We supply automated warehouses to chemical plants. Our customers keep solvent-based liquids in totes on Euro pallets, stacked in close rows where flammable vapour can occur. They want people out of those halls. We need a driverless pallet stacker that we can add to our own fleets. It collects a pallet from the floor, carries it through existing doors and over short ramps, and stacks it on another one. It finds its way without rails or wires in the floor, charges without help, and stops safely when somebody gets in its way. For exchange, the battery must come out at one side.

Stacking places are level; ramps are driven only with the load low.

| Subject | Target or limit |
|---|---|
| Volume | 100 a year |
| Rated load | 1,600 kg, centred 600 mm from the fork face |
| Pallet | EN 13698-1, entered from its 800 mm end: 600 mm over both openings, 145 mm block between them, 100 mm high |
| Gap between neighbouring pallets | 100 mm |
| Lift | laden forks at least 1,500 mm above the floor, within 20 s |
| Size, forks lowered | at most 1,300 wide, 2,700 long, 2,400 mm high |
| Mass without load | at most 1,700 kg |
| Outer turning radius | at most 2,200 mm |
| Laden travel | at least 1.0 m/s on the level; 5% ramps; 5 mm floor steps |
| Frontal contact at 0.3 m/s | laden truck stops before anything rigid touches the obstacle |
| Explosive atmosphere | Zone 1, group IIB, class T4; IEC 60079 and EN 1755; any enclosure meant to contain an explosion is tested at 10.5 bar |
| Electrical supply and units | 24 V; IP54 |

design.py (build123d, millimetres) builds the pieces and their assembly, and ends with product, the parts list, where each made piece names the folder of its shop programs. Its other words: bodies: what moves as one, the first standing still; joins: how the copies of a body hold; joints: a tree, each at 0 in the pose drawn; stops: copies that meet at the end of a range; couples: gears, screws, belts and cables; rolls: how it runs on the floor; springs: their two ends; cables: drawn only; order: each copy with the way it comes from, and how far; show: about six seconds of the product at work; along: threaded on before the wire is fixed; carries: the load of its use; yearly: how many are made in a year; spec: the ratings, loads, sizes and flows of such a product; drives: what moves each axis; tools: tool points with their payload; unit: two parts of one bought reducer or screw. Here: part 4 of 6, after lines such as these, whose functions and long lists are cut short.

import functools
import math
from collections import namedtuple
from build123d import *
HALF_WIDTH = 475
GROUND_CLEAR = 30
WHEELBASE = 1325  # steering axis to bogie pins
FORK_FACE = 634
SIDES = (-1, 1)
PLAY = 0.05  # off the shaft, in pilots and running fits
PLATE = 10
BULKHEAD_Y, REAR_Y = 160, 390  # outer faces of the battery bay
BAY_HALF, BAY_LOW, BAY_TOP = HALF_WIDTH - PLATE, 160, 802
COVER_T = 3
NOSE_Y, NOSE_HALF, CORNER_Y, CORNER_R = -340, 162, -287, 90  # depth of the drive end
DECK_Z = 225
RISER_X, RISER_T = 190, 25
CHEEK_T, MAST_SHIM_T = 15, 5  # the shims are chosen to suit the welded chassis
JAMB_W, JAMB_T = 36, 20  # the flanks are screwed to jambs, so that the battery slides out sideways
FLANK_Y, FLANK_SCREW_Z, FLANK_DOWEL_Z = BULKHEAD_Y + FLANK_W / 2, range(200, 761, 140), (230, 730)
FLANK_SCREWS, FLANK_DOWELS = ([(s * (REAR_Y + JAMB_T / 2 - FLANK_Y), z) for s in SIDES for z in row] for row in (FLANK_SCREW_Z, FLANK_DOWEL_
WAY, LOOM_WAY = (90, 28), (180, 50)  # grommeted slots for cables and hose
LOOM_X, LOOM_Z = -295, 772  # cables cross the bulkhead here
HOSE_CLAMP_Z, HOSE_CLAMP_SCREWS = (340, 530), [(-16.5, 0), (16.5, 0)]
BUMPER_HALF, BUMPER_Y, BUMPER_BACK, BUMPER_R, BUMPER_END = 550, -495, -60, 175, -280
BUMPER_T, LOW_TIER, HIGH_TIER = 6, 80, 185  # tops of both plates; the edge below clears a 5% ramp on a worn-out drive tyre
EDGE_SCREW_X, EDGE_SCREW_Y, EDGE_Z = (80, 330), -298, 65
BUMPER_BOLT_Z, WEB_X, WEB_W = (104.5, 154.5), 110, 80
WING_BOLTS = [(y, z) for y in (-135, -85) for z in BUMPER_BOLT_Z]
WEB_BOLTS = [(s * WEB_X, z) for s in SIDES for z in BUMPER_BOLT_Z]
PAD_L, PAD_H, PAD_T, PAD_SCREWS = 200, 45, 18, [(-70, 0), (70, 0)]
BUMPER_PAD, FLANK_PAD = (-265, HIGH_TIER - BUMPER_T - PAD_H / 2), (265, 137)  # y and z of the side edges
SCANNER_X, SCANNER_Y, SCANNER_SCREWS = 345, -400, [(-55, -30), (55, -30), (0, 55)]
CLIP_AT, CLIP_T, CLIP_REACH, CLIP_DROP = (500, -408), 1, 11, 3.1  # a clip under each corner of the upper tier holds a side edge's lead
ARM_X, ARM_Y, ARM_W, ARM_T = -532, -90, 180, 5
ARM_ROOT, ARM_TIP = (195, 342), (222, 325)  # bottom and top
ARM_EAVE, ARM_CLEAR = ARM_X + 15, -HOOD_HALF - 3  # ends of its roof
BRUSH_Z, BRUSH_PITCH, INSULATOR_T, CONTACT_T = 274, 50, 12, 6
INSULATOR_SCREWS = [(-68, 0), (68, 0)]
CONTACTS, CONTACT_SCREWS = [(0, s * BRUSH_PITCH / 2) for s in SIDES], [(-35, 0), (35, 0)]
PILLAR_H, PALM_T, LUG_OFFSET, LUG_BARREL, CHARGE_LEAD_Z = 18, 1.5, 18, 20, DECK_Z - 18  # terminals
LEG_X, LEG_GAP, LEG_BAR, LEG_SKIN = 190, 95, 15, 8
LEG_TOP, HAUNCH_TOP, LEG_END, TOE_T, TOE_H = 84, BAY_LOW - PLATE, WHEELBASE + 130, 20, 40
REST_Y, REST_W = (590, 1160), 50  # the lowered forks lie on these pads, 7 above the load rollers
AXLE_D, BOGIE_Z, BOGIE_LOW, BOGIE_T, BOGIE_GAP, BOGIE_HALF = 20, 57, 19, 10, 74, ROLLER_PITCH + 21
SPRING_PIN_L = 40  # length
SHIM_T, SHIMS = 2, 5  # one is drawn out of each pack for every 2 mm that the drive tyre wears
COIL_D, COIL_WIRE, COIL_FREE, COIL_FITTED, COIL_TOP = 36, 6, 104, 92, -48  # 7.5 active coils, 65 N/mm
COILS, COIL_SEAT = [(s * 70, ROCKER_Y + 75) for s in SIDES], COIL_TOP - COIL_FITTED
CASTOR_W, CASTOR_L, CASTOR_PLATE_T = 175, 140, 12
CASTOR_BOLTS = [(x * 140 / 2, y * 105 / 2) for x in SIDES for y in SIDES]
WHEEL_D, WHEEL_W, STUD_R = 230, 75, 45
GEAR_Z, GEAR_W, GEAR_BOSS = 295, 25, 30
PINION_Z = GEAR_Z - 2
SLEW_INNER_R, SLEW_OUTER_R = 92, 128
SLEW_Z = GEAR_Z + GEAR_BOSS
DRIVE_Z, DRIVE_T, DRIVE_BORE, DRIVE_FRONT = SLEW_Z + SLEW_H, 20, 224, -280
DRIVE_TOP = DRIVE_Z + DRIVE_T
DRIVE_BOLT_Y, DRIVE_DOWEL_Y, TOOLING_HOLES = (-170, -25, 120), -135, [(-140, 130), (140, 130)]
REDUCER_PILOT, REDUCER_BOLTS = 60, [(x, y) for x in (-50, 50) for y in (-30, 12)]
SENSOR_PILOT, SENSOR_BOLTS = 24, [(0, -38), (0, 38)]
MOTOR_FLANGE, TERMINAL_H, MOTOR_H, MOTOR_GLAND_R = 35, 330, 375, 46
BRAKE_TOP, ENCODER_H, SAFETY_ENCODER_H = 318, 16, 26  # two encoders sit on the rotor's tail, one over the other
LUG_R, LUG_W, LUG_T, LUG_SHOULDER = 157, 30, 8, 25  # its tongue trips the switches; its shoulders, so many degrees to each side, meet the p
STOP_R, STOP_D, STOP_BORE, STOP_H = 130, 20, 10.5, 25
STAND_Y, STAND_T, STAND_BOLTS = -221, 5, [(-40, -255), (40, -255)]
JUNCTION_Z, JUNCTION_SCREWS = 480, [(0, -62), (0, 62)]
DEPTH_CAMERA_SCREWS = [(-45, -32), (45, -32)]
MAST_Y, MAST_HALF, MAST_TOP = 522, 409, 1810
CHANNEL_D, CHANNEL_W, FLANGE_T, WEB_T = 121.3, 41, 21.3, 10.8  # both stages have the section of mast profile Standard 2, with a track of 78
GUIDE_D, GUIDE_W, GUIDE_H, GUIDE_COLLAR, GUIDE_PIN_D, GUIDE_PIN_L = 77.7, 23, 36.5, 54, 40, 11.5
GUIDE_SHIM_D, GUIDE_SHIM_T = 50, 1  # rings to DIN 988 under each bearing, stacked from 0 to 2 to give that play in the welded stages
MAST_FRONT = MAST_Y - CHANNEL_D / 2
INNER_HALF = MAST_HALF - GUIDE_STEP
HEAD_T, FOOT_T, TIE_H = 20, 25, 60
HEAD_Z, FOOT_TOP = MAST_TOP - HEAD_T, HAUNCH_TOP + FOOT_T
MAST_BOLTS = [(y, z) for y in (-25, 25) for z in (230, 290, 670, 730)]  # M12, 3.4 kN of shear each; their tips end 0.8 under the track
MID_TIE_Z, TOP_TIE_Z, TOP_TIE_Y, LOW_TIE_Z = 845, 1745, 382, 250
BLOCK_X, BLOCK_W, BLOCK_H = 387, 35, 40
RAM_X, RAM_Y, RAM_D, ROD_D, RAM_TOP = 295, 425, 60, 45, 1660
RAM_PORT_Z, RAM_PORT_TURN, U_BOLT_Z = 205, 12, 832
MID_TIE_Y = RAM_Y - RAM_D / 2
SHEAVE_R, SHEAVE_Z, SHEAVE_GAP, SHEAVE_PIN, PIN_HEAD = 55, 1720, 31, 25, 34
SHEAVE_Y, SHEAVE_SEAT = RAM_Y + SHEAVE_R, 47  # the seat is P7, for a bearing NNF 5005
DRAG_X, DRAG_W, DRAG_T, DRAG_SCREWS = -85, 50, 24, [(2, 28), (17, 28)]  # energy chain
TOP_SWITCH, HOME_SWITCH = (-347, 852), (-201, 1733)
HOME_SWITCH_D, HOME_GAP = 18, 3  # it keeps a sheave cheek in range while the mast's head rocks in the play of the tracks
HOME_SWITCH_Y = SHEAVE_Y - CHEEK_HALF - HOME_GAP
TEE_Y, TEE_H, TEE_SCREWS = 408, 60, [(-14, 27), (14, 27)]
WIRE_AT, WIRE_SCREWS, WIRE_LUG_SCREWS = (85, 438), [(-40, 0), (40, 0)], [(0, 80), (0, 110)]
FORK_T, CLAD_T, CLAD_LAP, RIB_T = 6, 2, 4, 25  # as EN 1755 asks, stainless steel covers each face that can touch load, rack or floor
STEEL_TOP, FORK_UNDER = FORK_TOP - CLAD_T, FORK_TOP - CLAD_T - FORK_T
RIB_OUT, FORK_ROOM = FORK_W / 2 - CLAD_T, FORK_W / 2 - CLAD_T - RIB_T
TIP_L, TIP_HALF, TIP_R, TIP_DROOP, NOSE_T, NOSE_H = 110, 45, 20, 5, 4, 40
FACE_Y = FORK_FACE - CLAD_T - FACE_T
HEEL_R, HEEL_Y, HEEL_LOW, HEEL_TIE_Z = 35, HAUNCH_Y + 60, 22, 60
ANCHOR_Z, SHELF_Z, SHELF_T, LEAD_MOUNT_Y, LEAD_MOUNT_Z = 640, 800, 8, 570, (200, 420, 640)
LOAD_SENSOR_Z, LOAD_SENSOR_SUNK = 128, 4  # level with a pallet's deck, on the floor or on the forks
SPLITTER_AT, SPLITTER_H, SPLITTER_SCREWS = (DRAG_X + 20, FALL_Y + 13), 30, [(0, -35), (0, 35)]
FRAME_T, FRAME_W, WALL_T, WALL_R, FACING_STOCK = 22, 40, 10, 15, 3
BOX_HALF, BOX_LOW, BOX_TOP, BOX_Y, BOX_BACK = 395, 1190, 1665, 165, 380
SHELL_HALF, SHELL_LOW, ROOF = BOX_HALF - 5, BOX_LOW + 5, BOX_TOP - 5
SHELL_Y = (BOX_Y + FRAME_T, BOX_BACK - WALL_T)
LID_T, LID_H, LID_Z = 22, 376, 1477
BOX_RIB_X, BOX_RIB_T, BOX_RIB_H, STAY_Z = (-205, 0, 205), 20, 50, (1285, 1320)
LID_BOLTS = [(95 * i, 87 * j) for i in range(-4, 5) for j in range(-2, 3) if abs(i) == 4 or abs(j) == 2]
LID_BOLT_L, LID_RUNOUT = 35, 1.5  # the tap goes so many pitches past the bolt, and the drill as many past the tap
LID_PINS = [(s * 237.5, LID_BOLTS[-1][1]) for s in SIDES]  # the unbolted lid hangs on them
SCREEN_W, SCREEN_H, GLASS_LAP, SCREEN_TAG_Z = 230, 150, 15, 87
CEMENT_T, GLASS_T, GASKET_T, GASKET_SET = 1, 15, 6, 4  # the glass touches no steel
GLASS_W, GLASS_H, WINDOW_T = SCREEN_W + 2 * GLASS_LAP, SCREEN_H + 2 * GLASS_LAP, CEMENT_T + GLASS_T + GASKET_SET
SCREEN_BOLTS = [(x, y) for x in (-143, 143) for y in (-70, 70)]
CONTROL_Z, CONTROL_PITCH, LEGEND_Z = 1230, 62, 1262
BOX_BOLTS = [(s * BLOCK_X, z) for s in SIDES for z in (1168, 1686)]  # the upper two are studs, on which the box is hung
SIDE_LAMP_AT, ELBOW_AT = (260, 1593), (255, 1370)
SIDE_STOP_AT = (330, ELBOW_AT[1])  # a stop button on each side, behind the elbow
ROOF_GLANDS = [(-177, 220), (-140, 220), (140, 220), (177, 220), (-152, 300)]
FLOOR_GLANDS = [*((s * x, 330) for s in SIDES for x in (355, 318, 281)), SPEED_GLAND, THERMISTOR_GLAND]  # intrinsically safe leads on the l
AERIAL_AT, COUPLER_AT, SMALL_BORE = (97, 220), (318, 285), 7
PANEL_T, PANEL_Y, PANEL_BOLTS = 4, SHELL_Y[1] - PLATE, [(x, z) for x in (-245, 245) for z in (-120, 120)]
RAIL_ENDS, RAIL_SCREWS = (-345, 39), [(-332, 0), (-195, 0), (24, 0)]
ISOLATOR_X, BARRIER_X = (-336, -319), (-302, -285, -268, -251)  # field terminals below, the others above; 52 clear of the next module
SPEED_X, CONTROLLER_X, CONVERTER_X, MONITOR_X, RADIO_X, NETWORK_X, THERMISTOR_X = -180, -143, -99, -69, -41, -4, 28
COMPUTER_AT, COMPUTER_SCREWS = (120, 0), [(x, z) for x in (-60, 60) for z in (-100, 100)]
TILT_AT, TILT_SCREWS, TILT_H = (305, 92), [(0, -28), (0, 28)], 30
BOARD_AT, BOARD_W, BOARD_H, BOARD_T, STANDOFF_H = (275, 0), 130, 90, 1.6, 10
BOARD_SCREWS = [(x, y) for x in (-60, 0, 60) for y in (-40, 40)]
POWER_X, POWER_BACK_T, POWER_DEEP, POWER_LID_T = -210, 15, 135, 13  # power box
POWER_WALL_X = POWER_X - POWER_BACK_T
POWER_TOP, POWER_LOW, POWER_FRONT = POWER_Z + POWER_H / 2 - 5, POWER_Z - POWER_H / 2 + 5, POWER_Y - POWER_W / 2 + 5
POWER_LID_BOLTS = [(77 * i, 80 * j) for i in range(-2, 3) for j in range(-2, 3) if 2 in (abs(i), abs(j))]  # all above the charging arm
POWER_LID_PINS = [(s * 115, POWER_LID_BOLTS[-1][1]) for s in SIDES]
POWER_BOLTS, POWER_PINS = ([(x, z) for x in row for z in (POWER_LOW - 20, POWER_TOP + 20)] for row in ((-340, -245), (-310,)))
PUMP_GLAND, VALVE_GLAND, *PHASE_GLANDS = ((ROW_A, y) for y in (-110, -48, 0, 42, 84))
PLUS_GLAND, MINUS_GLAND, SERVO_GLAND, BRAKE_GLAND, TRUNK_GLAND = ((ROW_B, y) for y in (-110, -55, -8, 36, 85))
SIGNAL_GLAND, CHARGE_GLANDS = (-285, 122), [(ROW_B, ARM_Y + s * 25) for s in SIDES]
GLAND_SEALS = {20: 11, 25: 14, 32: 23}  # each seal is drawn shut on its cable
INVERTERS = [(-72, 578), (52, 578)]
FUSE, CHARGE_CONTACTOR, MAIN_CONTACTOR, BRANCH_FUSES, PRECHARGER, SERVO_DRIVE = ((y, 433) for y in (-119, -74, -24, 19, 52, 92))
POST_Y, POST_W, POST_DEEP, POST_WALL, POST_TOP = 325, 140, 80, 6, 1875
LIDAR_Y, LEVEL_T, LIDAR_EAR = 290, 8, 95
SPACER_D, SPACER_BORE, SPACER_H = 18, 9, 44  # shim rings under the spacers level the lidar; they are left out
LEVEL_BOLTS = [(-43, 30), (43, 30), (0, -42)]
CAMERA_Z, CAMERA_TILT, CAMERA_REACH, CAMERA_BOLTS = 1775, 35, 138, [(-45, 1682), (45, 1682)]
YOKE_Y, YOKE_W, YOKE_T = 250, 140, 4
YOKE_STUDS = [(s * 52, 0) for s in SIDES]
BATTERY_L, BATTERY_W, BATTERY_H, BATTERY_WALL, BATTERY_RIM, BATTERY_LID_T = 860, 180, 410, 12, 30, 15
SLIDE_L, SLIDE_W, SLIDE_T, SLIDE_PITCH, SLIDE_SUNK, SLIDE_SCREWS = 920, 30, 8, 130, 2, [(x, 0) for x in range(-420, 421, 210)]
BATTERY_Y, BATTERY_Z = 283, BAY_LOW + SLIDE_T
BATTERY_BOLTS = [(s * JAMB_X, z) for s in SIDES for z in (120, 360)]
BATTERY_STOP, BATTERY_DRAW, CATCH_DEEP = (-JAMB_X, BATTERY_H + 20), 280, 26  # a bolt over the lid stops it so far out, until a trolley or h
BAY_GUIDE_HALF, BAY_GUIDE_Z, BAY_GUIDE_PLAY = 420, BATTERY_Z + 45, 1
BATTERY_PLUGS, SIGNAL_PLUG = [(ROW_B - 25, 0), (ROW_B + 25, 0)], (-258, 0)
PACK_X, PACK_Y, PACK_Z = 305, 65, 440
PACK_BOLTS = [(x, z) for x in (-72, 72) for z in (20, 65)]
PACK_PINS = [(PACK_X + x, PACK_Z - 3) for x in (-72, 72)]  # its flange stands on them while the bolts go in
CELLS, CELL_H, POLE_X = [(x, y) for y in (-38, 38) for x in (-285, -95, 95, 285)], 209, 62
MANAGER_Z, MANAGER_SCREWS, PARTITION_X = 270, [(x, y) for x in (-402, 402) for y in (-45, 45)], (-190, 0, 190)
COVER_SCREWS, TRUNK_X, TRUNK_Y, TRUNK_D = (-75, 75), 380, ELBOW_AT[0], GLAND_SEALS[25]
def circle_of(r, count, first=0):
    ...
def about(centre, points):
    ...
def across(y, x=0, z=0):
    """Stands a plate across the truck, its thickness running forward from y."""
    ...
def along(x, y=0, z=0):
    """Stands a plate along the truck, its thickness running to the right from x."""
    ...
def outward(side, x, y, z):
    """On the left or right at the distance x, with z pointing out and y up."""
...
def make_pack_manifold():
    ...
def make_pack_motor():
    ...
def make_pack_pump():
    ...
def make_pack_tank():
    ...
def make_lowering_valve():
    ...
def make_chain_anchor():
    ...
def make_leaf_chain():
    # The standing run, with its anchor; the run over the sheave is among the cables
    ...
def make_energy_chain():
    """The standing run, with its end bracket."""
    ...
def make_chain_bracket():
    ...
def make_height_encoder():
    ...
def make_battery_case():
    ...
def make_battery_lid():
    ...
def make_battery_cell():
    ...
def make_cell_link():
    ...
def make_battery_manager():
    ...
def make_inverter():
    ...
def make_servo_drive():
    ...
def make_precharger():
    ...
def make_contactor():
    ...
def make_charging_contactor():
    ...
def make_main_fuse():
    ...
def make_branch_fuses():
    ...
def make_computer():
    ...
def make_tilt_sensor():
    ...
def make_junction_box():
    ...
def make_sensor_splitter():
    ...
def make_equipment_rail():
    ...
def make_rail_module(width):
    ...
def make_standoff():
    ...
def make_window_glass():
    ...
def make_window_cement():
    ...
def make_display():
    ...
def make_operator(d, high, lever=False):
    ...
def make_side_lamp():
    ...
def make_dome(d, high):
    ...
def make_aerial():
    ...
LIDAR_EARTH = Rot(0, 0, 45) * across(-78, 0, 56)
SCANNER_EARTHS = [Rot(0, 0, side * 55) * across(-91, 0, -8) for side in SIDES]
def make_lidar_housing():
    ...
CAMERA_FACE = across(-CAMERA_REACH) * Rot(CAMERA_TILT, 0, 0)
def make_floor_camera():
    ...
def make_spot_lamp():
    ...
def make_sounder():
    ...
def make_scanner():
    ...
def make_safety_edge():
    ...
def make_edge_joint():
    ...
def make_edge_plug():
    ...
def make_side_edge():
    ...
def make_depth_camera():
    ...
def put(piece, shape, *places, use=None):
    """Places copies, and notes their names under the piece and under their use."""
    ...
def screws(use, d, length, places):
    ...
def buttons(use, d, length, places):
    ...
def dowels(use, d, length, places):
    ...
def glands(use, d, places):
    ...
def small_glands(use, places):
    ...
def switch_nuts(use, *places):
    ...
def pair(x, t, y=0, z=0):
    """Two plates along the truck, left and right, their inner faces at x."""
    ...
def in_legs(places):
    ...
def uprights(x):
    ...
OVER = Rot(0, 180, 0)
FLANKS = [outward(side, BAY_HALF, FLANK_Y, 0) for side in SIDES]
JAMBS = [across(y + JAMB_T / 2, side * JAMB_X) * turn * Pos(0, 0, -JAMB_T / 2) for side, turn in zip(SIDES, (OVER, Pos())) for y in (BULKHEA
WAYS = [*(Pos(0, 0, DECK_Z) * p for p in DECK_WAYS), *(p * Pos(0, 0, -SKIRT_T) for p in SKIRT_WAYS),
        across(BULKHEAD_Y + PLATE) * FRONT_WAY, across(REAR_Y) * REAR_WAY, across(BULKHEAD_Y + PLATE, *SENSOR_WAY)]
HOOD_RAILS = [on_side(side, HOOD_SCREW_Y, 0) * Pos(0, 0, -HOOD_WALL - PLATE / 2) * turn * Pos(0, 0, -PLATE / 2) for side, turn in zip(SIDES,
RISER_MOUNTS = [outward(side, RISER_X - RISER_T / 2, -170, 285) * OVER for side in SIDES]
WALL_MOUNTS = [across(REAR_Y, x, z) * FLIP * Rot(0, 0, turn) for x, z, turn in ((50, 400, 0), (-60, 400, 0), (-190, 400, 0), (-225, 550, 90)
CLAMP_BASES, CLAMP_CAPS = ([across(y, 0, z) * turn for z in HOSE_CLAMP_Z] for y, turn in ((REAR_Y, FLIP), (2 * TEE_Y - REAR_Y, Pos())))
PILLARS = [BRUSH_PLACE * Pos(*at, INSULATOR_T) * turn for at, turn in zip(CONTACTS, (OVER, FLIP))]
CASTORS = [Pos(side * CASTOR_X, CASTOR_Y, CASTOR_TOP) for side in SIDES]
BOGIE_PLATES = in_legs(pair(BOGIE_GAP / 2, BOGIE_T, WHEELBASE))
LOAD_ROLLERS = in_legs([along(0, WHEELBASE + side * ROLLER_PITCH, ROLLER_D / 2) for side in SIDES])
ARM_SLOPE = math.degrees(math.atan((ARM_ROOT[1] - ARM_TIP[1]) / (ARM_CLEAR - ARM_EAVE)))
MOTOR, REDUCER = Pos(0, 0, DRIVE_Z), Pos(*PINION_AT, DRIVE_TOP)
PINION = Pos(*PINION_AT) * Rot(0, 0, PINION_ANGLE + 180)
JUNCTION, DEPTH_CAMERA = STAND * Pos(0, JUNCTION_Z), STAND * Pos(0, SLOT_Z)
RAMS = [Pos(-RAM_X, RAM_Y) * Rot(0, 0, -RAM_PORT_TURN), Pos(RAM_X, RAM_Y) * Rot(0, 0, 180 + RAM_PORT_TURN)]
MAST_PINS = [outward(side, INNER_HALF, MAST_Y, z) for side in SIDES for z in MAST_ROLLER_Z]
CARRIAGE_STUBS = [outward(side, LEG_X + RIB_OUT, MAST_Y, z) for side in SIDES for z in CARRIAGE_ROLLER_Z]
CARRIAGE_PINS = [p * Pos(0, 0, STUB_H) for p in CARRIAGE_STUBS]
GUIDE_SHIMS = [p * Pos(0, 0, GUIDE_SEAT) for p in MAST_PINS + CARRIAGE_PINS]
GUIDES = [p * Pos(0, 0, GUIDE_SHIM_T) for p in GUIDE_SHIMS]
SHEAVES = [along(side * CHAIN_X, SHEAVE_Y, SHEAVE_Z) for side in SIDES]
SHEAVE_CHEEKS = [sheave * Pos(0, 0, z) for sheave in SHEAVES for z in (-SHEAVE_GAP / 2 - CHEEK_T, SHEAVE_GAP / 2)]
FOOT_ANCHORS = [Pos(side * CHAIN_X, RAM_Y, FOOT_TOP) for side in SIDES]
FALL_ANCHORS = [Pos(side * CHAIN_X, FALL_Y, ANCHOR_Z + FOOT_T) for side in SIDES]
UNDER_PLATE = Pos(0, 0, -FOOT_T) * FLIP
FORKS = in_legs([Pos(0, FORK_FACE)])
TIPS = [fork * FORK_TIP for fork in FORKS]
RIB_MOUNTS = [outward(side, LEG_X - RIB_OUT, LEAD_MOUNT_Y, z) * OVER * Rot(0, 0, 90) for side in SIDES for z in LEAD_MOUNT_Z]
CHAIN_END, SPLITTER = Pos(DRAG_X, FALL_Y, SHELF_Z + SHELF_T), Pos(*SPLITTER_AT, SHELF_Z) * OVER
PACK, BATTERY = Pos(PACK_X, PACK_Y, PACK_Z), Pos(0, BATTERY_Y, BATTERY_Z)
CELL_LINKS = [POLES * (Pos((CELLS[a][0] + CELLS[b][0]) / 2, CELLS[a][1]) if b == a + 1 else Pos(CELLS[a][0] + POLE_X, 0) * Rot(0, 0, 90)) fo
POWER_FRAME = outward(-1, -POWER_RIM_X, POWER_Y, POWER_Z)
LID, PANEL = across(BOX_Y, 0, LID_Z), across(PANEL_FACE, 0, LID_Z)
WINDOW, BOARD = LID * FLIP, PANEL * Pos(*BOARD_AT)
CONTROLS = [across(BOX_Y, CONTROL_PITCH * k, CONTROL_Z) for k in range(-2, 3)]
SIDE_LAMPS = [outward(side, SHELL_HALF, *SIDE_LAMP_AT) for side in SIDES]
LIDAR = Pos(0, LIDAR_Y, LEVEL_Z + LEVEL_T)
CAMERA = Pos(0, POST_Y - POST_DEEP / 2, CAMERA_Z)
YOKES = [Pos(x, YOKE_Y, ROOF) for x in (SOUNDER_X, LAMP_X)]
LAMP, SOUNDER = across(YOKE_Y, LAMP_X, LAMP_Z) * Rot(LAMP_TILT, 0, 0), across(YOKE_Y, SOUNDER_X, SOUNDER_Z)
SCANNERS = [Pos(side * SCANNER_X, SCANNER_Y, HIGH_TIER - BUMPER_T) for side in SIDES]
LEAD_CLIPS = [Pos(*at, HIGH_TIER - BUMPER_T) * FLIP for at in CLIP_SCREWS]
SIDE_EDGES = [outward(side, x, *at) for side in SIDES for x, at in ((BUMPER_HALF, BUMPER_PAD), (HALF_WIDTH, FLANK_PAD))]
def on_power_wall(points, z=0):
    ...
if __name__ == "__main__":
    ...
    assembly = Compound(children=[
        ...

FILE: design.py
        *put("Rear battery guide", make_rear_battery_guide(), across(REAR_Y - PLATE, 0, BAY_GUIDE_Z)),  # Rear battery guide
        *put("Sill", make_sill(), *pair(BAY_HALF, PLATE)),  # Sill
        *put("Jamb", make_jamb(), *JAMBS),  # Jamb
        *put("Flank", make_flank(), *FLANKS),  # Flank
        *dowels("flank dowels", 12, 30, [q for p in FLANKS for q in spots(p, FLANK_DOWELS, -20)]),  # Dowel 12x30
        *put("Sunk screw M10x25", make_sunk_screw(10, 25), *(q for p in FLANKS for q in spots(p, FLANK_SCREWS, PLATE))),  # Sunk screw M10x25
        *put("Mast cheek", make_mast_cheek(), *pair(MAST_HALF + MAST_SHIM_T, CHEEK_T)),  # Mast cheek
        *put("Mast shim", make_mast_shim(), *pair(MAST_HALF, MAST_SHIM_T, MAST_Y)),  # Mast shim
        *put("Skirt", make_skirt(), Pos()),  # Skirt
        *put("Deck", make_deck(), Pos(0, 0, DECK_Z)),  # Deck
        *put("Drive riser", make_drive_riser(), *pair(RISER_X - RISER_T / 2, RISER_T)),  # Drive riser
        *dowels("drive dowels", 10, 30, spots(MOTOR, [(side * RISER_X, DRIVE_DOWEL_Y) for side in SIDES], -18)),  # Dowel 10x30
        *dowels("bulkhead dowels", 10, 18, spots(across(BULKHEAD_Y + PLATE), POWER_PINS + PACK_PINS)),  # Dowel 10x18
        *put("Hood rail", make_hood_rail(), *HOOD_RAILS),  # Hood rail
        *put("Charging arm", make_charging_arm(), Pos()),  # Charging arm
        *put("Arm roof", make_arm_roof(), Pos(ARM_EAVE, ARM_Y, ARM_TIP[1]) * Rot(0, -ARM_SLOPE, 0)),  # Arm roof
        *put("Leg bar", make_leg_bar(), *in_legs(pair(LEG_GAP / 2, LEG_BAR))),  # Leg bar
        *put("Leg plate", make_leg_plate(), *in_legs([Pos(0, 0, GROUND_CLEAR), Pos(0, 0, LEG_TOP - LEG_SKIN)])),  # Leg plate
        *put("Leg toe", make_leg_toe(), *in_legs([along(-LEG_GAP / 2, LEG_END - TOE_T / 2, GROUND_CLEAR + TOE_H / 2)])),  # Leg toe
        *put("Fork rest", make_fork_rest(), *in_legs([Pos(0, y, LEG_TOP) for y in REST_Y])),  # Fork rest
        *put("Oval grommet", make_oval_grommet(*WAY), *WAYS),  # Oval grommet
        *put("Loom grommet", make_oval_grommet(*LOOM_WAY), across(BULKHEAD_Y + PLATE, LOOM_X, LOOM_Z)),  # Loom grommet
        *put("Tie mount", make_tie_mount(), *RISER_MOUNTS, use="riser mounts"),  # Tie mount
        *put("Tie mount", make_tie_mount(), *WALL_MOUNTS, use="wall mounts"),  # Tie mount

        *put("Bogie plate", make_bogie_plate(), *BOGIE_PLATES),  # Bogie plate
        *put("Load roller", make_load_roller(), *LOAD_ROLLERS),  # Load roller
        *put("Roller bearings", make_roller_bearings(), *LOAD_ROLLERS),  # Roller bearings
        *put("Roller axle", make_roller_axle(), *(p * Pos(0, 0, -BOGIE_GAP / 2 - BOGIE_T) for p in LOAD_ROLLERS)),  # Roller axle
        *put("Set screw M5x10", make_set_screw(5, 10), *(p * lock * Pos(0, 0, -1 - PLAY / 2) for p in BOGIE_PLATES for lock in AXLE_LOCKS), use="axle locks"),  # Set screw M5x10
        *put("Bogie pin", make_bogie_pin(), *in_legs([along(-LEG_HALF, WHEELBASE, BOGIE_Z)])),  # Bogie pin
        *put("Bogie bush", make_bogie_bush(), *(p * Pos(0, BOGIE_Z) for p in BOGIE_PLATES)),  # Bogie bush
        *put("Spring pin", make_spring_pin_pin(), *in_legs([Pos(s * (LEG_HALF - LEG_BAR / 2), WHEELBASE, BOGIE_Z + SPRING_PIN_L / 2) for s in SIDES])),  # Spring pin
        *put("Castor shim", make_castor_shim(), *(p * Pos(0, 0, k * SHIM_T) for k in reversed(range(SHIMS)) for p in CASTORS)),  # Castor shim
        *put("Castor plate", make_castor_plate(), *CASTORS),  # Castor plate
        *put("Castor fork", make_castor_fork(), *CASTORS),  # Castor fork
        *put("Castor rocker", make_castor_rocker(), *CASTORS),  # Castor rocker
        *put("Castor spring", make_ring(COIL_D, COIL_D - 2 * COIL_WIRE, COIL_FITTED), *(q for p in CASTORS for q in spots(p, COILS, COIL_SEAT))),  # Castor spring
        *put("Castor wheel", make_castor_wheel(), *(p * CASTOR_AXLE for p in CASTORS)),  # Castor wheel
        *screws("castor bolts", 12, 35, [q * FLIP for p in CASTORS for q in spots(p, CASTOR_BOLTS, -CASTOR_PLATE_T)]),  # Screw M12x35

        *put("Gearbox case", make_gearbox_case(), Pos()),  # Gearbox case
        *put("Input pinion", make_input_pinion(), Pos()),  # Input pinion
        *put("Lay shaft", make_lay_shaft(), LAY_AXIS),  # Lay shaft
        *put("Lay shaft bearing", make_ring(42, 25, 15), *(LAY_AXIS * Pos(0, 0, z) for z in LAY_BEARINGS)),  # Lay shaft bearing
        *put("Wheel shaft", make_wheel_shaft(), WHEEL_AXIS),  # Wheel shaft
        *put("Wheel shaft bearing", make_ring(62, 35, 18), *(WHEEL_AXIS * Pos(0, 0, z) for z in WHEEL_BEARINGS)),  # Wheel shaft bearing
        *put("Wheel shaft seal", make_ring(52, 35, 8), WHEEL_AXIS * Pos(0, 0, 31)),  # Wheel shaft seal
        *put("Drive wheel", make_drive_wheel(), WHEEL_AXIS),  # Drive wheel
        *put("Wheel nut", make_flange_nut(12, 18, 26, 12), *(p * FLIP for p in spots(WHEEL_AXIS, circle_of(STUD_R, 5)))),  # Wheel nut
        *put("Ring gear", make_ring_gear(), Pos(0, 0, GEAR_Z)),  # Ring gear
        *put("Slewing inner ring", make_slewing_inner(), Pos(0, 0, SLEW_Z)),  # Slewing inner ring
        *put("Slewing outer ring", make_slewing_outer(), Pos(0, 0, SLEW_Z)),  # Slewing outer ring
        *screws("gearbox bolts", 10, 70, spots(MOTOR, circle_of(SLEW_INNER_R, 6, 30), -11)),  # Screw M10x70
        *put("Drive plate", make_drive_plate(), MOTOR),  # Drive plate
        *screws("slewing bolts", 10, 40, spots(MOTOR, circle_of(SLEW_OUTER_R, 8, 22.5), DRIVE_T)),  # Screw M10x40

        *screws("drive bolts", 12, 40, spots(MOTOR, [(side * RISER_X, y) for side in SIDES for y in DRIVE_BOLT_Y], DRIVE_T)),  # Screw M12x40
        *put("Traction motor housing", make_motor_housing(), MOTOR),  # Traction motor housing
        *put("Traction stator", make_motor_stator(), MOTOR),  # Traction stator
        *put("Traction rotor", make_motor_rotor(), MOTOR),  # Traction rotor
        *put("Rotor bearing", make_ring(52, 25, 15), *(MOTOR * Pos(0, 0, z) for z in MOTOR_BEARINGS)),  # Rotor bearing
        *put("Brake disc", make_ring(100, 20, 9), MOTOR * Pos(0, 0, 270.2)),  # Brake disc
        *put("Brake magnet", make_motor_brake(), MOTOR),  # Brake magnet
        *put("Traction encoder", make_ring(58, 20.1, ENCODER_H), MOTOR * Pos(0, 0, BRAKE_TOP)),  # Traction encoder
        *put("Safety encoder", make_ring(58, 20.1, SAFETY_ENCODER_H), MOTOR * Pos(0, 0, BRAKE_TOP + ENCODER_H)),  # Safety encoder
        *put("Motor terminals", make_motor_terminals(), MOTOR),  # Motor terminals
        *put("Traction motor cap", make_motor_cap(), MOTOR),  # Traction motor cap
        *screws("motor bolts", 8, 50, spots(MOTOR, circle_of(SLEW_INNER_R, 6), MOTOR_FLANGE)),  # Screw M8x50
        *glands("motor glands", 20, spots(MOTOR, [*MOTOR_PHASES, MOTOR_SIGNALS], MOTOR_H)),  # Gland M20
        *small_glands("encoder gland", spots(MOTOR, [MOTOR_SPEED], MOTOR_H)),  # Small gland M20
        *put("Steering lug", make_steering_lug(), MOTOR * Pos(0, 0, MOTOR_FLANGE)),  # Steering lug
        *screws("lug screws", 8, 20, spots(MOTOR, LUG_SCREWS, MOTOR_FLANGE + LUG_T)),  # Screw M8x20
        *put("Stop post", make_stop_post(), *spots(MOTOR, STOP_POSTS, DRIVE_T)),  # Stop post
        *screws("stop bolts", 10, 40, spots(MOTOR, STOP_POSTS, DRIVE_T + STOP_H)),  # Screw M10x40
        *put("Proximity switch", make_proximity_switch(), *spots(MOTOR, STEER_SWITCHES, MOTOR_FLANGE - 2), use="steering switches"),  # Proximity switch
        *switch_nuts("steering switch nuts", *(p * FLIP for p in spots(MOTOR, STEER_SWITCHES))),  # Lock nut M12
        *put("Steering reducer", make_steering_reducer(), REDUCER),  # Steering reducer
        *put("Steering motor", make_steering_motor(), REDUCER),  # Steering motor
        *put("Steering shaft", make_steering_shaft(), Pos(0, 0, DRIVE_TOP) * PINION),  # Steering shaft
        *screws("reducer bolts", 8, 25, spots(REDUCER, REDUCER_BOLTS, 12)),  # Screw M8x25
        *glands("servo gland", 20, [REDUCER * Pos(0, 0, 300)]),  # Gland M20
        *put("Steering pinion", make_steering_pinion(), Pos(0, 0, PINION_Z) * PINION),  # Steering pinion
        *put("Pinion washer", make_ring(30, 6.4, 2), Pos(*PINION_AT, PINION_Z) * FLIP),  # Pinion washer
        *screws("pinion screw", 6, 16, [Pos(*PINION_AT, PINION_Z - 2) * FLIP]),  # Screw M6x16
        *put("Angle encoder", make_angle_encoder(), Pos(0, 0, DRIVE_TOP) * SENSOR_PLACE),  # Angle encoder
        *put("Encoder shaft", make_encoder_shaft(), Pos(0, 0, DRIVE_TOP) * SENSOR_PLACE),  # Encoder shaft
        *screws("encoder screws", 5, 16, spots(SENSOR_PLACE, SENSOR_BOLTS, DRIVE_TOP + 6)),  # Screw M5x16
        *put("Sensor pinion", make_sensor_pinion(), Pos(0, 0, GEAR_Z + 2) * SENSOR_PLACE),  # Sensor pinion
        *put("Sensor washer", make_ring(16, 4.3, 2), Pos(*SENSOR_AT, GEAR_Z + 2) * FLIP),  # Sensor washer
        *screws("sensor pinion screw", 4, 12, [Pos(*SENSOR_AT, GEAR_Z) * FLIP]),  # Screw M4x12
        *put("Camera stand", make_camera_stand(), Pos()),  # Camera stand
        *screws("stand bolts", 8, 20, spots(MOTOR, STAND_BOLTS, DRIVE_T + STAND_T)),  # Screw M8x20
        *put("Junction box", make_junction_box(), JUNCTION),  # Junction box
        *put("Depth camera", make_depth_camera(), DEPTH_CAMERA),  # Depth camera
        *screws("stand screws", 5, 10, spots(JUNCTION, JUNCTION_SCREWS, 5) + spots(DEPTH_CAMERA, DEPTH_CAMERA_SCREWS, 5)),  # Screw M5x10

        *put("Outer upright", make_outer_upright(), *uprights(MAST_HALF)),  # Outer upright
        *put("Mast foot", make_mast_foot(), Pos(0, 0, HAUNCH_TOP)),  # Mast foot
        *put("Tie block", make_tie_block(), *(across(MAST_FRONT, side * BLOCK_X, MID_TIE_Z) for side in SIDES)),  # Tie block
        *put("Middle tie", make_middle_tie(), across(MID_TIE_Y)),  # Middle tie
        *put("Top tie", make_top_tie(), Pos()),  # Top tie
        *put("Box bracket", make_box_bracket(), *spots(across(MAST_FRONT), BOX_BOLTS)),  # Box bracket
        *screws("mast bolts", 12, 30, [outward(side, MAST_HALF + MAST_SHIM_T + CHEEK_T, MAST_Y + y, z) for side in SIDES for y, z in MAST_BOLTS]),  # Screw M12x30
        *put("Ram barrel", make_ram_barrel(), *RAMS),  # Ram barrel
        *put("Ram rod", make_ram_rod(), *RAMS),  # Ram rod
        *put("Nut M16", make_nut(16), *(p * Pos(0, 0, HAUNCH_TOP) * FLIP for p in RAMS), use="ram nuts"),  # Nut M16
        *put("U bolt", make_u_bolt(), *(Pos(side * RAM_X, RAM_Y, U_BOLT_Z) for side in SIDES)),  # U bolt
        *put("Nut M8", make_nut(8), *(across(MID_TIE_Y) * hole.place for hole in HOLES["Middle tie"][:4])),  # Nut M8
        *screws("rod bolts", 16, 45, [Pos(side * RAM_X, RAM_Y, MAST_TOP) for side in SIDES]),  # Screw M16x45
        *put("Hose tee", make_hose_tee(), Pos(0, TEE_Y, FOOT_TOP)),  # Hose tee
        *put("Hose clamp", make_hose_clamp(), *CLAMP_BASES, use="clamp bases"),  # Hose clamp
        *put("Hose clamp", make_hose_clamp(), *CLAMP_CAPS, use="clamp caps"),  # Hose clamp
        *screws("clamp screws", 6, 45, [q * FLIP for p in CLAMP_CAPS for q in spots(p, HOSE_CLAMP_SCREWS)]),  # Screw M6x45
        *put("Height encoder", make_height_encoder(), Pos(*WIRE_AT, FOOT_TOP)),  # Height encoder
        *screws("foot screws", 5, 16, spots(Pos(), about(WIRE_AT, WIRE_SCREWS) + about((0, TEE_Y), TEE_SCREWS), FOOT_TOP + 6)),  # Screw M5x16
        *put("Proximity switch", make_proximity_switch(), across(MAST_FRONT - 2, *TOP_SWITCH) * FLIP, use="top switch"),  # Proximity switch
        *switch_nuts("top switch nut", across(MID_TIE_Y - PLATE, *TOP_SWITCH)),  # Lock nut M12
        *put("Home switch", make_proximity_switch(HOME_SWITCH_D), across(HOME_SWITCH_Y, *HOME_SWITCH) * FLIP),  # Home switch
        *put("Lock nut M18", make_lock_nut(HOME_SWITCH_D, 24), across(TOP_TIE_Y, *HOME_SWITCH)),  # Lock nut M18
        *put("Leaf chain", make_leaf_chain(), *FOOT_ANCHORS),  # Leaf chain
        *put("Nut M16", make_nut(16), *FOOT_ANCHORS, use="foot lock nuts"),  # Nut M16
        *put("Nut M16", make_nut(16), *(p * UNDER_PLATE for p in FOOT_ANCHORS), use="foot nuts"),  # Nut M16
        *put("Energy chain", make_energy_chain(), Pos(DRAG_X, RAM_Y, MID_TIE_Z)),  # Energy chain
        *screws("energy chain screws", 6, 25, [across(MID_TIE_Y) * hole.place for hole in HOLES["Middle tie"][4:6]]),  # Screw M6x25

        *put("Inner upright", make_inner_upright(), *uprights(INNER_HALF)),  # Inner upright
        *put("Mast guide pin", make_guide_pin(WEB_T), *MAST_PINS),  # Mast guide pin
        *put("Low tie", make_low_tie(), across(MAST_FRONT + FLANGE_T, 0, LOW_TIE_Z)),  # Low tie
        *put("Head web", make_head_web(), across(MAST_Y + CHANNEL_D / 2 - 2)),  # Head web
        *put("Mast head", make_mast_head(), Pos(0, 0, HEAD_Z)),  # Mast head
        *put("Sheave cheek", make_sheave_cheek(), *SHEAVE_CHEEKS),  # Sheave cheek
        *put("Sheave", make_sheave(), *SHEAVES),  # Sheave
        *put("Sheave bearing outer ring", make_sheave_bearing_outer(), *SHEAVES),  # Sheave bearing outer ring
        *put("Sheave bearing inner ring", make_sheave_bearing_inner(), *SHEAVES),  # Sheave bearing inner ring
        *put("Cable pulley", make_cable_pulley(), along(DRAG_X, SHEAVE_Y, SHEAVE_Z)),  # Cable pulley
        *put("Pulley pin", make_pulley_pin(), outward(-1, -PULLEY_HEAD_X, SHEAVE_Y, SHEAVE_Z)),  # Pulley pin
        *put("Sheave pin", make_sheave_pin(), outward(1, CHEEK_IN, SHEAVE_Y, SHEAVE_Z)),  # Sheave pin
        *put("Set screw M8x16", make_set_screw(8, 16), *(p * outward(-1, (SHEAVE_PIN - PLAY) / 2 + 16, 0, CHEEK_T / 2) for p in SHEAVE_CHEEKS), use="sheave locks"),  # Set screw M8x16
        *put("Guide shim", make_ring(GUIDE_SHIM_D, GUIDE_PIN_D + PLAY, GUIDE_SHIM_T), *GUIDE_SHIMS),  # Guide shim
        *put("Guide hub", make_guide_hub(), *GUIDES),  # Guide hub
        *put("Guide roller", make_guide_roller(), *GUIDES),  # Guide roller

        *put("Carriage plate", make_carriage_plate(), across(FORK_FACE - CLAD_T)),  # Carriage plate
        *put("Carriage cladding", make_carriage_cladding(), across(FORK_FACE)),  # Carriage cladding
        *put("Fork rib", make_fork_rib(), *pair(LEG_X + FORK_ROOM, RIB_T)),  # Fork rib
        *put("Inner fork rib", make_inner_fork_rib(), *pair(LEG_X - RIB_OUT, RIB_T)),  # Inner fork rib
        *put("Rib shoe", make_rib_shoe(), *pair(LEG_X + FORK_ROOM, RIB_T), use="outer shoes"),  # Rib shoe
        *put("Rib shoe", make_rib_shoe(), *pair(LEG_X - RIB_OUT, RIB_T), use="inner shoes"),  # Rib shoe
        *put("Heel tie", make_heel_tie(), Pos(0, 0, HEEL_TIE_Z)),  # Heel tie
        *put("Fork", make_fork(), *(p * Pos(0, 0, FORK_UNDER) for p in FORKS)),  # Fork
        *put("Fork cladding", make_fork_cladding(), *FORKS),  # Fork cladding
        *put("Fork nose", make_fork_nose(), *TIPS),  # Fork nose
        *put("Nose cap", make_nose_cap(), *TIPS),  # Nose cap
        *put("Tie mount", make_tie_mount(), *RIB_MOUNTS, use="rib mounts"),  # Tie mount
        *put("Anchor block", make_anchor_block(), Pos(-LEG_X, 0, ANCHOR_Z + FOOT_T) * OVER, Pos(LEG_X, 0, ANCHOR_Z)),  # Anchor block
        *put("Carriage shelf", make_carriage_shelf(), Pos(0, 0, SHELF_Z)),  # Carriage shelf
        *put("Wire lug", make_wire_lug(), Pos(*WIRE_AT, SHELF_Z + SHELF_T)),  # Wire lug
        *screws("wire lug screws", 5, 12, spots(Pos(*WIRE_AT), WIRE_LUG_SCREWS, SHELF_Z + SHELF_T + PANEL_T)),  # Screw M5x12
        *put("Carriage stub", make_carriage_stub(), *CARRIAGE_STUBS),  # Carriage stub
        *put("Carriage guide pin", make_guide_pin(GUIDE_PIN_L), *CARRIAGE_PINS),  # Carriage guide pin
        *put("Chain anchor", make_chain_anchor(), *FALL_ANCHORS),  # Chain anchor
        *put("Nut M16", make_nut(16), *FALL_ANCHORS, use="carriage lock nuts"),  # Nut M16
        *put("Nut M16", make_nut(16), *(p * UNDER_PLATE for p in FALL_ANCHORS), use="carriage nuts"),  # Nut M16
        *put("Energy chain bracket", make_chain_bracket(), CHAIN_END),  # Energy chain bracket
        *screws("bracket screws", 5, 10, spots(CHAIN_END, DRAG_SCREWS, 4)),  # Screw M5x10
        *put("Fork tip sensor", make_proximity_switch(), *(p * TIP_SENSOR for p in TIPS)),  # Fork tip sensor
        *put("Load sensor", make_proximity_switch(), across(FORK_FACE - LOAD_SENSOR_SUNK, 0, LOAD_SENSOR_Z) * FLIP),  # Load sensor
        *switch_nuts("tip sensor nuts", *(p * TIP_SENSOR * FLIP * Pos(0, 0, NOSE_T) for p in TIPS)),  # Lock nut M12
        *switch_nuts("load sensor nut", across(FACE_Y, 0, LOAD_SENSOR_Z)),  # Lock nut M12
        *put("Sensor splitter", make_sensor_splitter(), SPLITTER),  # Sensor splitter
        *screws("splitter screws", 5, 12, spots(SPLITTER, SPLITTER_SCREWS, 5)),  # Screw M5x12

        *put("Pack manifold", make_pack_manifold(), PACK),  # Pack manifold
        *put("Pump motor", make_pack_motor(), PACK),  # Pump motor
        *put("Gear pump", make_pack_pump(), PACK),  # Gear pump
        *put("Oil tank", make_pack_tank(), PACK),  # Oil tank
        *put("Lowering valve", make_lowering_valve(), PACK * VALVE_SEAT),  # Lowering valve
        *screws("pack bolts", 10, 20, spots(across(BULKHEAD_Y, PACK_X, PACK_Z), PACK_BOLTS, PLATE)),  # Screw M10x20
        *glands("pump gland", 32, [PACK * Pos(0, -108, 270)]),  # Gland M32
        *small_glands("thermistor gland", [PACK * THERMISTOR_ENTRY]),  # Small gland M20
        *put("Battery slide", make_battery_slide(), *spots(Pos(), SLIDES, BAY_LOW)),  # Battery slide
        *put("Sunk screw M5x16", make_sunk_screw(5, 16), *(p for at in SLIDES for p in spots(Pos(*at), SLIDE_SCREWS, BATTERY_Z - SLIDE_SUNK))),  # Sunk screw M5x16
        *put("Battery case", make_battery_case(), BATTERY),  # Battery case
        *put("Battery lid", make_battery_lid(), BATTERY * Pos(0, 0, BATTERY_H)),  # Battery lid
        *put("Battery cell", make_battery_cell(), *spots(BATTERY, CELLS, BATTERY_WALL)),  # Battery cell
        *put("Cell link", make_cell_link(), *CELL_LINKS),  # Cell link
        *put("Battery manager", make_battery_manager(), BATTERY * Pos(0, 0, MANAGER_Z)),  # Battery manager
        *screws("battery bolts", 10, 45, [p * FLIP for p in spots(across(REAR_Y + JAMB_T, 0, BATTERY_Z), BATTERY_BOLTS)]),  # Screw M10x45
        *put("Bolt M12x60", make_stop_bolt(), across(REAR_Y + JAMB_T, 0, BATTERY_Z) * Pos(*BATTERY_STOP) * FLIP, use="battery stop"),  # Bolt M12x60
        *put("Battery connector", make_connector(25, GLAND_SEALS[25]), *spots(BATTERY, BATTERY_PLUGS, BATTERY_H)),  # Battery connector
        *put("Signal connector", make_connector(20, SMALL_BORE), BATTERY * Pos(*SIGNAL_PLUG, BATTERY_H)),  # Signal connector
        *put("Battery cover", make_battery_cover(), Pos(0, 0, BAY_TOP)),  # Battery cover
        *put("Grommet", make_grommet(TRUNK_D + 1, 20), *(Pos(side * TRUNK_X, TRUNK_Y, BAY_TOP) for side in SIDES)),  # Grommet
        *put("Small grommet", make_grommet(SMALL_BORE + 1, 14), *spots(Pos(), [*FLOOR_GLANDS[3:], COUPLER_AT], BAY_TOP)),  # Small grommet
        *buttons("cover screws", 5, 12, [Pos(side * (HALF_WIDTH - PLATE / 2), FLANK_Y + u, BAY_TOP + COVER_T) for side in SIDES for u in COVER_SCREWS]),  # Button screw M5x12
        *put("Charging insulator", make_charging_insulator(), BRUSH_PLACE),  # Charging insulator
        *put("Charging contact", make_charging_contact(), *spots(BRUSH_PLACE, CONTACTS, INSULATOR_T)),  # Charging contact
        *put("Sunk screw M6x25", make_sunk_screw(6, 25), *spots(BRUSH_PLACE, LIVE_SCREWS, INSULATOR_T + CONTACT_T)),  # Sunk screw M6x25
        *put("Nut M6", make_nut(6), *(p * FLIP for p in spots(BRUSH_PLACE, LIVE_SCREWS))),  # Nut M6
        *put("Sunk screw M6x12", make_sunk_screw(6, 12), *spots(BRUSH_PLACE, CONTACTS, INSULATOR_T + CONTACT_T)),  # Sunk screw M6x12
        *put("Terminal pillar", make_terminal_pillar(), *PILLARS),  # Terminal pillar
        *put("Cable lug", make_cable_lug(), *(p * Pos(0, 0, PILLAR_H) for p in PILLARS)),  # Cable lug
        *screws("terminal screws", 6, 10, [p * Pos(0, 0, PILLAR_H + PALM_T) for p in PILLARS]),  # Screw M6x10
        *screws("insulator screws", 5, 20, spots(BRUSH_PLACE, INSULATOR_SCREWS, INSULATOR_T)),  # Screw M5x20

        *put("Power wall", make_power_wall(), along(POWER_WALL_X)),  # Power wall
        *put("Power shell", make_power_shell(), Pos()),  # Power shell
        *put("Power floor", make_power_floor(), Pos(0, 0, POWER_LOW)),  # Power floor
        *put("Power foot", make_power_foot(), across(BULKHEAD_Y)),  # Power foot
        *put("Power frame", make_power_frame(), POWER_FRAME),  # Power frame
        *put("Power lid", make_power_lid(), POWER_FRAME * Pos(0, 0, FRAME_T)),  # Power lid
        *dowels("power lid pins", 10, 18, spots(POWER_FRAME, POWER_LID_PINS, FRAME_T - 10)),  # Dowel 10x18
        *screws("power lid bolts", 8, 25, spots(POWER_FRAME, POWER_LID_BOLTS, FRAME_T + POWER_LID_T)),  # Screw M8x25
        *screws("power box bolts", 10, 20, spots(across(BULKHEAD_Y), POWER_BOLTS, PLATE)),  # Screw M10x20
        *put("Motor inverter", make_inverter(), *on_power_wall(INVERTERS)),  # Motor inverter
        *put("Servo drive", make_servo_drive(), *on_power_wall([SERVO_DRIVE])),  # Servo drive
        *put("Contactor", make_contactor(), *on_power_wall([MAIN_CONTACTOR])),  # Contactor
        *put("Precharger", make_precharger(), *on_power_wall([PRECHARGER])),  # Precharger
        *put("Charging contactor", make_charging_contactor(), *on_power_wall([CHARGE_CONTACTOR])),  # Charging contactor
        *put("Main fuse", make_main_fuse(), *on_power_wall([FUSE])),  # Main fuse
        *put("Branch fuses", make_branch_fuses(), *on_power_wall([BRANCH_FUSES])),  # Branch fuses
        *screws("drive screws", 5, 12, on_power_wall(POWER_SCREWS, 5)),  # Screw M5x12
        *glands("inverter gland", 32, spots(Pos(), [PUMP_GLAND], POWER_TOP)),  # Gland M32
        *glands("power glands", 25, spots(Pos(), [PLUS_GLAND, MINUS_GLAND, TRUNK_GLAND], POWER_TOP)),  # Gland M25
        *glands("drive glands", 20, spots(Pos(), [*PHASE_GLANDS, SERVO_GLAND, BRAKE_GLAND], POWER_TOP)),  # Gland M20
        *small_glands("signal glands", spots(Pos(), [VALVE_GLAND, SIGNAL_GLAND], POWER_TOP)),  # Small gland M20
        *glands("charge glands", 20, [Pos(*at, POWER_LOW) * FLIP for at in CHARGE_GLANDS]),  # Gland M20

        *put("Box back", make_box_back(), across(BOX_BACK)),  # Box back
        *put("Box rib", make_box_rib(), *(along(x - BOX_RIB_T / 2) for x in BOX_RIB_X)),  # Box rib
        *put("Box stay", make_box_stay(), *(along(x - WALL_T / 2) for x in BOX_RIB_X)),  # Box stay
        *put("Panel bar", make_panel_bar(), *(across(SHELL_Y[1], x, LID_Z) for x, _ in PANEL_BOLTS[::2])),  # Panel bar
        *put("Box shell", make_box_shell(), Pos()),  # Box shell
        *put("Box floor", make_box_floor(), Pos(0, 0, SHELL_LOW)),  # Box floor
        *put("Box frame", make_box_frame(), across(SHELL_Y[0])),  # Box frame
        *put("Sensor post", make_sensor_post(), Pos(0, POST_Y, ROOF)),  # Sensor post
        *put("Post cap", make_post_cap(), Pos(0, LIDAR_Y, POST_TOP)),  # Post cap
        *put("Lamp yoke", make_lamp_yoke(), *YOKES),  # Lamp yoke
        *put("Weld stud", make_weld_stud(), *(q for p in YOKES for q in spots(p, YOKE_STUDS))),  # Weld stud
        *put("Yoke nut", make_flange_nut(6, 10, 14.2, 6), *(q for p in YOKES for q in spots(p, YOKE_STUDS, YOKE_T))),  # Yoke nut
        *screws("box bolts", 12, 25, spots(across(SHELL_Y[1]), BOX_BOLTS[::2])),  # Screw M12x25
        *put("Stud M12x50", make_stud(12, 50), *spots(across(BOX_BACK), BOX_BOLTS[1::2], 30)),  # Stud M12x50
        *put("Nut M12", make_nut(12), *spots(across(SHELL_Y[1]), BOX_BOLTS[1::2])),  # Nut M12
        *put("Mounting panel", make_mounting_panel(), across(PANEL_Y, 0, LID_Z)),  # Mounting panel
        *screws("panel screws", 6, 12, spots(PANEL, PANEL_BOLTS)),  # Screw M6x12
        *put("Equipment rail", make_equipment_rail(), PANEL),  # Equipment rail
        *screws("rail screws", 4, 6, spots(PANEL, RAIL_SCREWS, 1)),  # Screw M4x6
        *put("Encoder barrier", make_rail_module(16), *(PANEL * Pos(x, 0) for x in ISOLATOR_X)),  # Encoder barrier
        *put("Safety barrier", make_rail_module(16), *(PANEL * Pos(x, 0) for x in BARRIER_X)),  # Safety barrier
        *put("Safety controller", make_rail_module(50), PANEL * Pos(CONTROLLER_X, 0)),  # Safety controller
        *put("Speed module", make_rail_module(22), PANEL * Pos(SPEED_X, 0)),  # Speed module
        *put("Thermistor relay", make_rail_module(22), PANEL * Pos(THERMISTOR_X, 0)),  # Thermistor relay
        *put("Converter", make_rail_module(36), PANEL * Pos(CONVERTER_X, 0)),  # Converter
        *put("Insulation monitor", make_rail_module(22), PANEL * Pos(MONITOR_X, 0)),  # Insulation monitor
        *put("Radio", make_rail_module(32), PANEL * Pos(RADIO_X, 0)),  # Radio
        *put("Network switch", make_rail_module(40), PANEL * Pos(NETWORK_X, 0)),  # Network switch
        *put("Computer", make_computer(), PANEL * Pos(*COMPUTER_AT)),  # Computer
        *screws("computer screws", 4, 10, spots(PANEL, about(COMPUTER_AT, COMPUTER_SCREWS), 5)),  # Screw M4x10
        *put("Tilt sensor", make_tilt_sensor(), PANEL * Pos(*TILT_AT)),  # Tilt sensor
        *screws("tilt screws", 4, 10, spots(PANEL, about(TILT_AT, TILT_SCREWS), 5)),  # Screw M4x10
        *put("Standoff", make_standoff(), *spots(BOARD, BOARD_SCREWS)),  # Standoff
        *put("Relay board", make_relay_board(), BOARD * Pos(0, 0, STANDOFF_H)),  # Relay board
        *screws("board screws", 3, 6, spots(BOARD, BOARD_SCREWS, STANDOFF_H + BOARD_T)),  # Screw M3x6
        *put("Box lid", make_box_lid(), LID),  # Box lid
        *dowels("lid pins", 10, 50, spots(LID, LID_PINS, -14)),  # Dowel 10x50
        *screws("lid bolts", 8, LID_BOLT_L, spots(LID, LID_BOLTS, LID_T)),  # Screw M8x35
        *put("Window cement", make_window_cement(), WINDOW),  # Window cement
        *put("Window glass", make_window_glass(), WINDOW * Pos(0, 0, CEMENT_T)),  # Window glass
        *put("Window gasket", make_window_gasket(), WINDOW * Pos(0, 0, CEMENT_T + GLASS_T)),  # Window gasket
        *put("Window frame", make_window_frame(), WINDOW),  # Window frame
        *put("Display", make_display(), WINDOW * Pos(0, 0, WINDOW_T)),  # Display
        *screws("display screws", 5, 30, spots(WINDOW, SCREEN_BOLTS, WINDOW_T + 2)),  # Screw M5x30
        *put("Screen tag", make_screen_tag(), LID * Pos(0, SCREEN_TAG_Z, LID_T)),  # Screen tag

        *put("Power lamp", make_operator(22, 18), CONTROLS[0]),  # Power lamp
        *put("Halt button", make_operator(34, 22), CONTROLS[1]),  # Halt button
        *put("Start button", make_operator(34, 22), CONTROLS[2]),  # Start button
        *put("Mode selector", make_operator(30, 18, lever=True), CONTROLS[3] * Rot(0, 0, 40)),  # Mode selector
        *put("Emergency stop", make_operator(42, 34), CONTROLS[4], *(outward(side, SHELL_HALF, *SIDE_STOP_AT) for side in SIDES)),  # Emergency stop
        *put("Legend plate", make_legend_plate(), *(p * Pos(0, LEGEND_Z - CONTROL_Z) for p in CONTROLS)),  # Legend plate
        *put("Number disc", make_number_disc(), LID * Pos(240, 13, LID_T)),  # Number disc
        *put("Side lamp", make_side_lamp(), *SIDE_LAMPS),  # Side lamp
        *put("Side lamp lens", make_dome(54, 26), *(p * Pos(0, 0, 40) for p in SIDE_LAMPS)),  # Side lamp lens
        *put("Elbow gland", make_elbow_gland(), *(outward(side, SHELL_HALF, *ELBOW_AT) for side in SIDES)),  # Elbow gland
        *small_glands("roof glands", spots(Pos(), ROOF_GLANDS, ROOF)),  # Small gland M20
        *put("Black gland M20", make_gland(20, SMALL_BORE), *(Pos(*at, SHELL_LOW) * FLIP for at in FLOOR_GLANDS)),  # Black gland M20
        *put("Aerial coupler", make_aerial_coupler(), Pos(*COUPLER_AT, SHELL_LOW) * FLIP),  # Aerial coupler
        *put("Aerial", make_aerial(), Pos(*AERIAL_AT, ROOF)),  # Aerial
        *put("Levelling spacer", make_levelling_spacer(), *spots(LIDAR, LEVEL_BOLTS, -LEVEL_T - SPACER_H)),  # Levelling spacer
        *put("Levelling plate", make_levelling_plate(), LIDAR * Pos(0, 0, -LEVEL_T)),  # Levelling plate
        *put("Sunk screw M8x60", make_sunk_screw(8, 60), *spots(LIDAR, LEVEL_BOLTS)),  # Sunk screw M8x60
        *put("Lidar housing", make_lidar_housing(), LIDAR),  # Lidar housing
        *put("Lidar glass", make_ring(128, 112, 70), LIDAR * Pos(0, 0, 98)),  # Lidar glass
        *put("Lidar head", make_dome(92, 54), LIDAR * Pos(0, 0, 98)),  # Lidar head
        *screws("lidar screws", 6, 16, spots(LIDAR, [(side * LIDAR_EAR, 0) for side in SIDES], 8)),  # Screw M6x16
        *put("Floor camera", make_floor_camera(), CAMERA),  # Floor camera
        *screws("camera screws", 6, 12, spots(across(POST_Y - POST_DEEP / 2), CAMERA_BOLTS, 6)),  # Screw M6x12
        *put("Sounder", make_sounder(), SOUNDER),  # Sounder
        *put("Spot lamp", make_spot_lamp(), LAMP),  # Spot lamp
        *put("Spot lamp glass", make_ring(157, 0, 7), LAMP * Pos(0, 0, 62)),  # Spot lamp glass
        *put("Spot lamp lens", make_dome(52, 8), *spots(LAMP, [(-33, 0), (33, 0)], 69)),  # Spot lamp lens
        *screws("yoke screws", 8, 16, [p * outward(side, YOKE_W / 2 + YOKE_T, 0, 0) for side in SIDES for p in (SOUNDER, LAMP)]),  # Screw M8x16
        *put("Rating plate", make_rating_plate(), LID * Pos(334, 128, LID_T), SOUNDER * Pos(0, 0, 70), LIDAR * across(-77, 0, 41),
             CAMERA * CAMERA_FACE * Pos(0, 72, -68) * Rot(-90, 0, 0), *(p * across(-88, 0, -43) for p in SCANNERS)),  # Rating plate

        *put("Bumper base", make_bumper_base(), Pos(0, 0, LOW_TIER - BUMPER_T)),  # Bumper base
        *put("Edge carrier", make_edge_carrier(), Pos()),  # Edge carrier
        *put("Bumper wing", make_bumper_wing(), Pos()),  # Bumper wing
        *put("Left bumper wing", make_left_bumper_wing(), Pos()),  # Left bumper wing
        *put("Bumper web", make_bumper_web(), *(across(NOSE_Y, side * WEB_X) for side in SIDES)),  # Bumper web
        *screws("web bolts", 10, 16, spots(across(NOSE_Y), WEB_BOLTS, BUMPER_T)),  # Screw M10x16
        *put("Bumper top", make_bumper_top(), Pos(0, 0, HIGH_TIER - BUMPER_T)),  # Bumper top
        *put("Edge tab", make_edge_tab(), *pair(BUMPER_HALF - BUMPER_T, BUMPER_T, *BUMPER_PAD)),  # Edge tab
        *screws("bumper bolts", 10, 16, [on_side(side, y, z) * Pos(0, 0, BUMPER_T) for side in SIDES for y, z in WING_BOLTS]),  # Screw M10x16
        *put("Safety edge", make_safety_edge(), *(Pos(0, 0, EDGE_Z) * turn for turn in (OVER, Pos()))),  # Safety edge
        *put("Edge joint", make_edge_joint(), across(BUMPER_Y, 0, EDGE_Z)),  # Edge joint
        *put("Edge plug", make_edge_plug(), Pos(0, BUMPER_Y - 12, EDGE_Z + 28)),  # Edge plug
        *buttons("edge screws", 5, 12, EDGE_SCREWS),  # Button screw M5x12
        *buttons("edge end screws", 5, 12, EDGE_END_SCREWS),  # Button screw M5x12
        *put("Side edge", make_side_edge(), *SIDE_EDGES),  # Side edge
        *buttons("side edge screws", 5, 10, [q for p in SIDE_EDGES for q in spots(p, PAD_SCREWS, 4)]),  # Button screw M5x10
        *put("Safety scanner", make_scanner(), *SCANNERS),  # Safety scanner
        *buttons("scanner screws", 6, 16, [q for p in SCANNERS for q in spots(p, SCANNER_SCREWS, BUMPER_T)]),  # Button screw M6x16
        *put("Earth screw", make_cap_screw(6, 8), LIDAR * LIDAR_EARTH, *(p * q for q in SCANNER_EARTHS for p in SCANNERS)),  # Earth screw
        *put("Earth screw", make_cap_screw(6, 8), *SKIRT_EARTHS, use="skirt earths"),  # Earth screw
        *put("Lead clip", make_lead_clip(), *LEAD_CLIPS),  # Lead clip
        *put("Clip screw", make_cap_screw(5, 8), *(p * Pos(0, 0, CLIP_T) for p in LEAD_CLIPS)),  # Clip screw

        *put("Hood", make_hood(), Pos()),  # Hood
        *put("Hood sleeve", make_hood_sleeve(), *HOOD_SCREWS),  # Hood sleeve
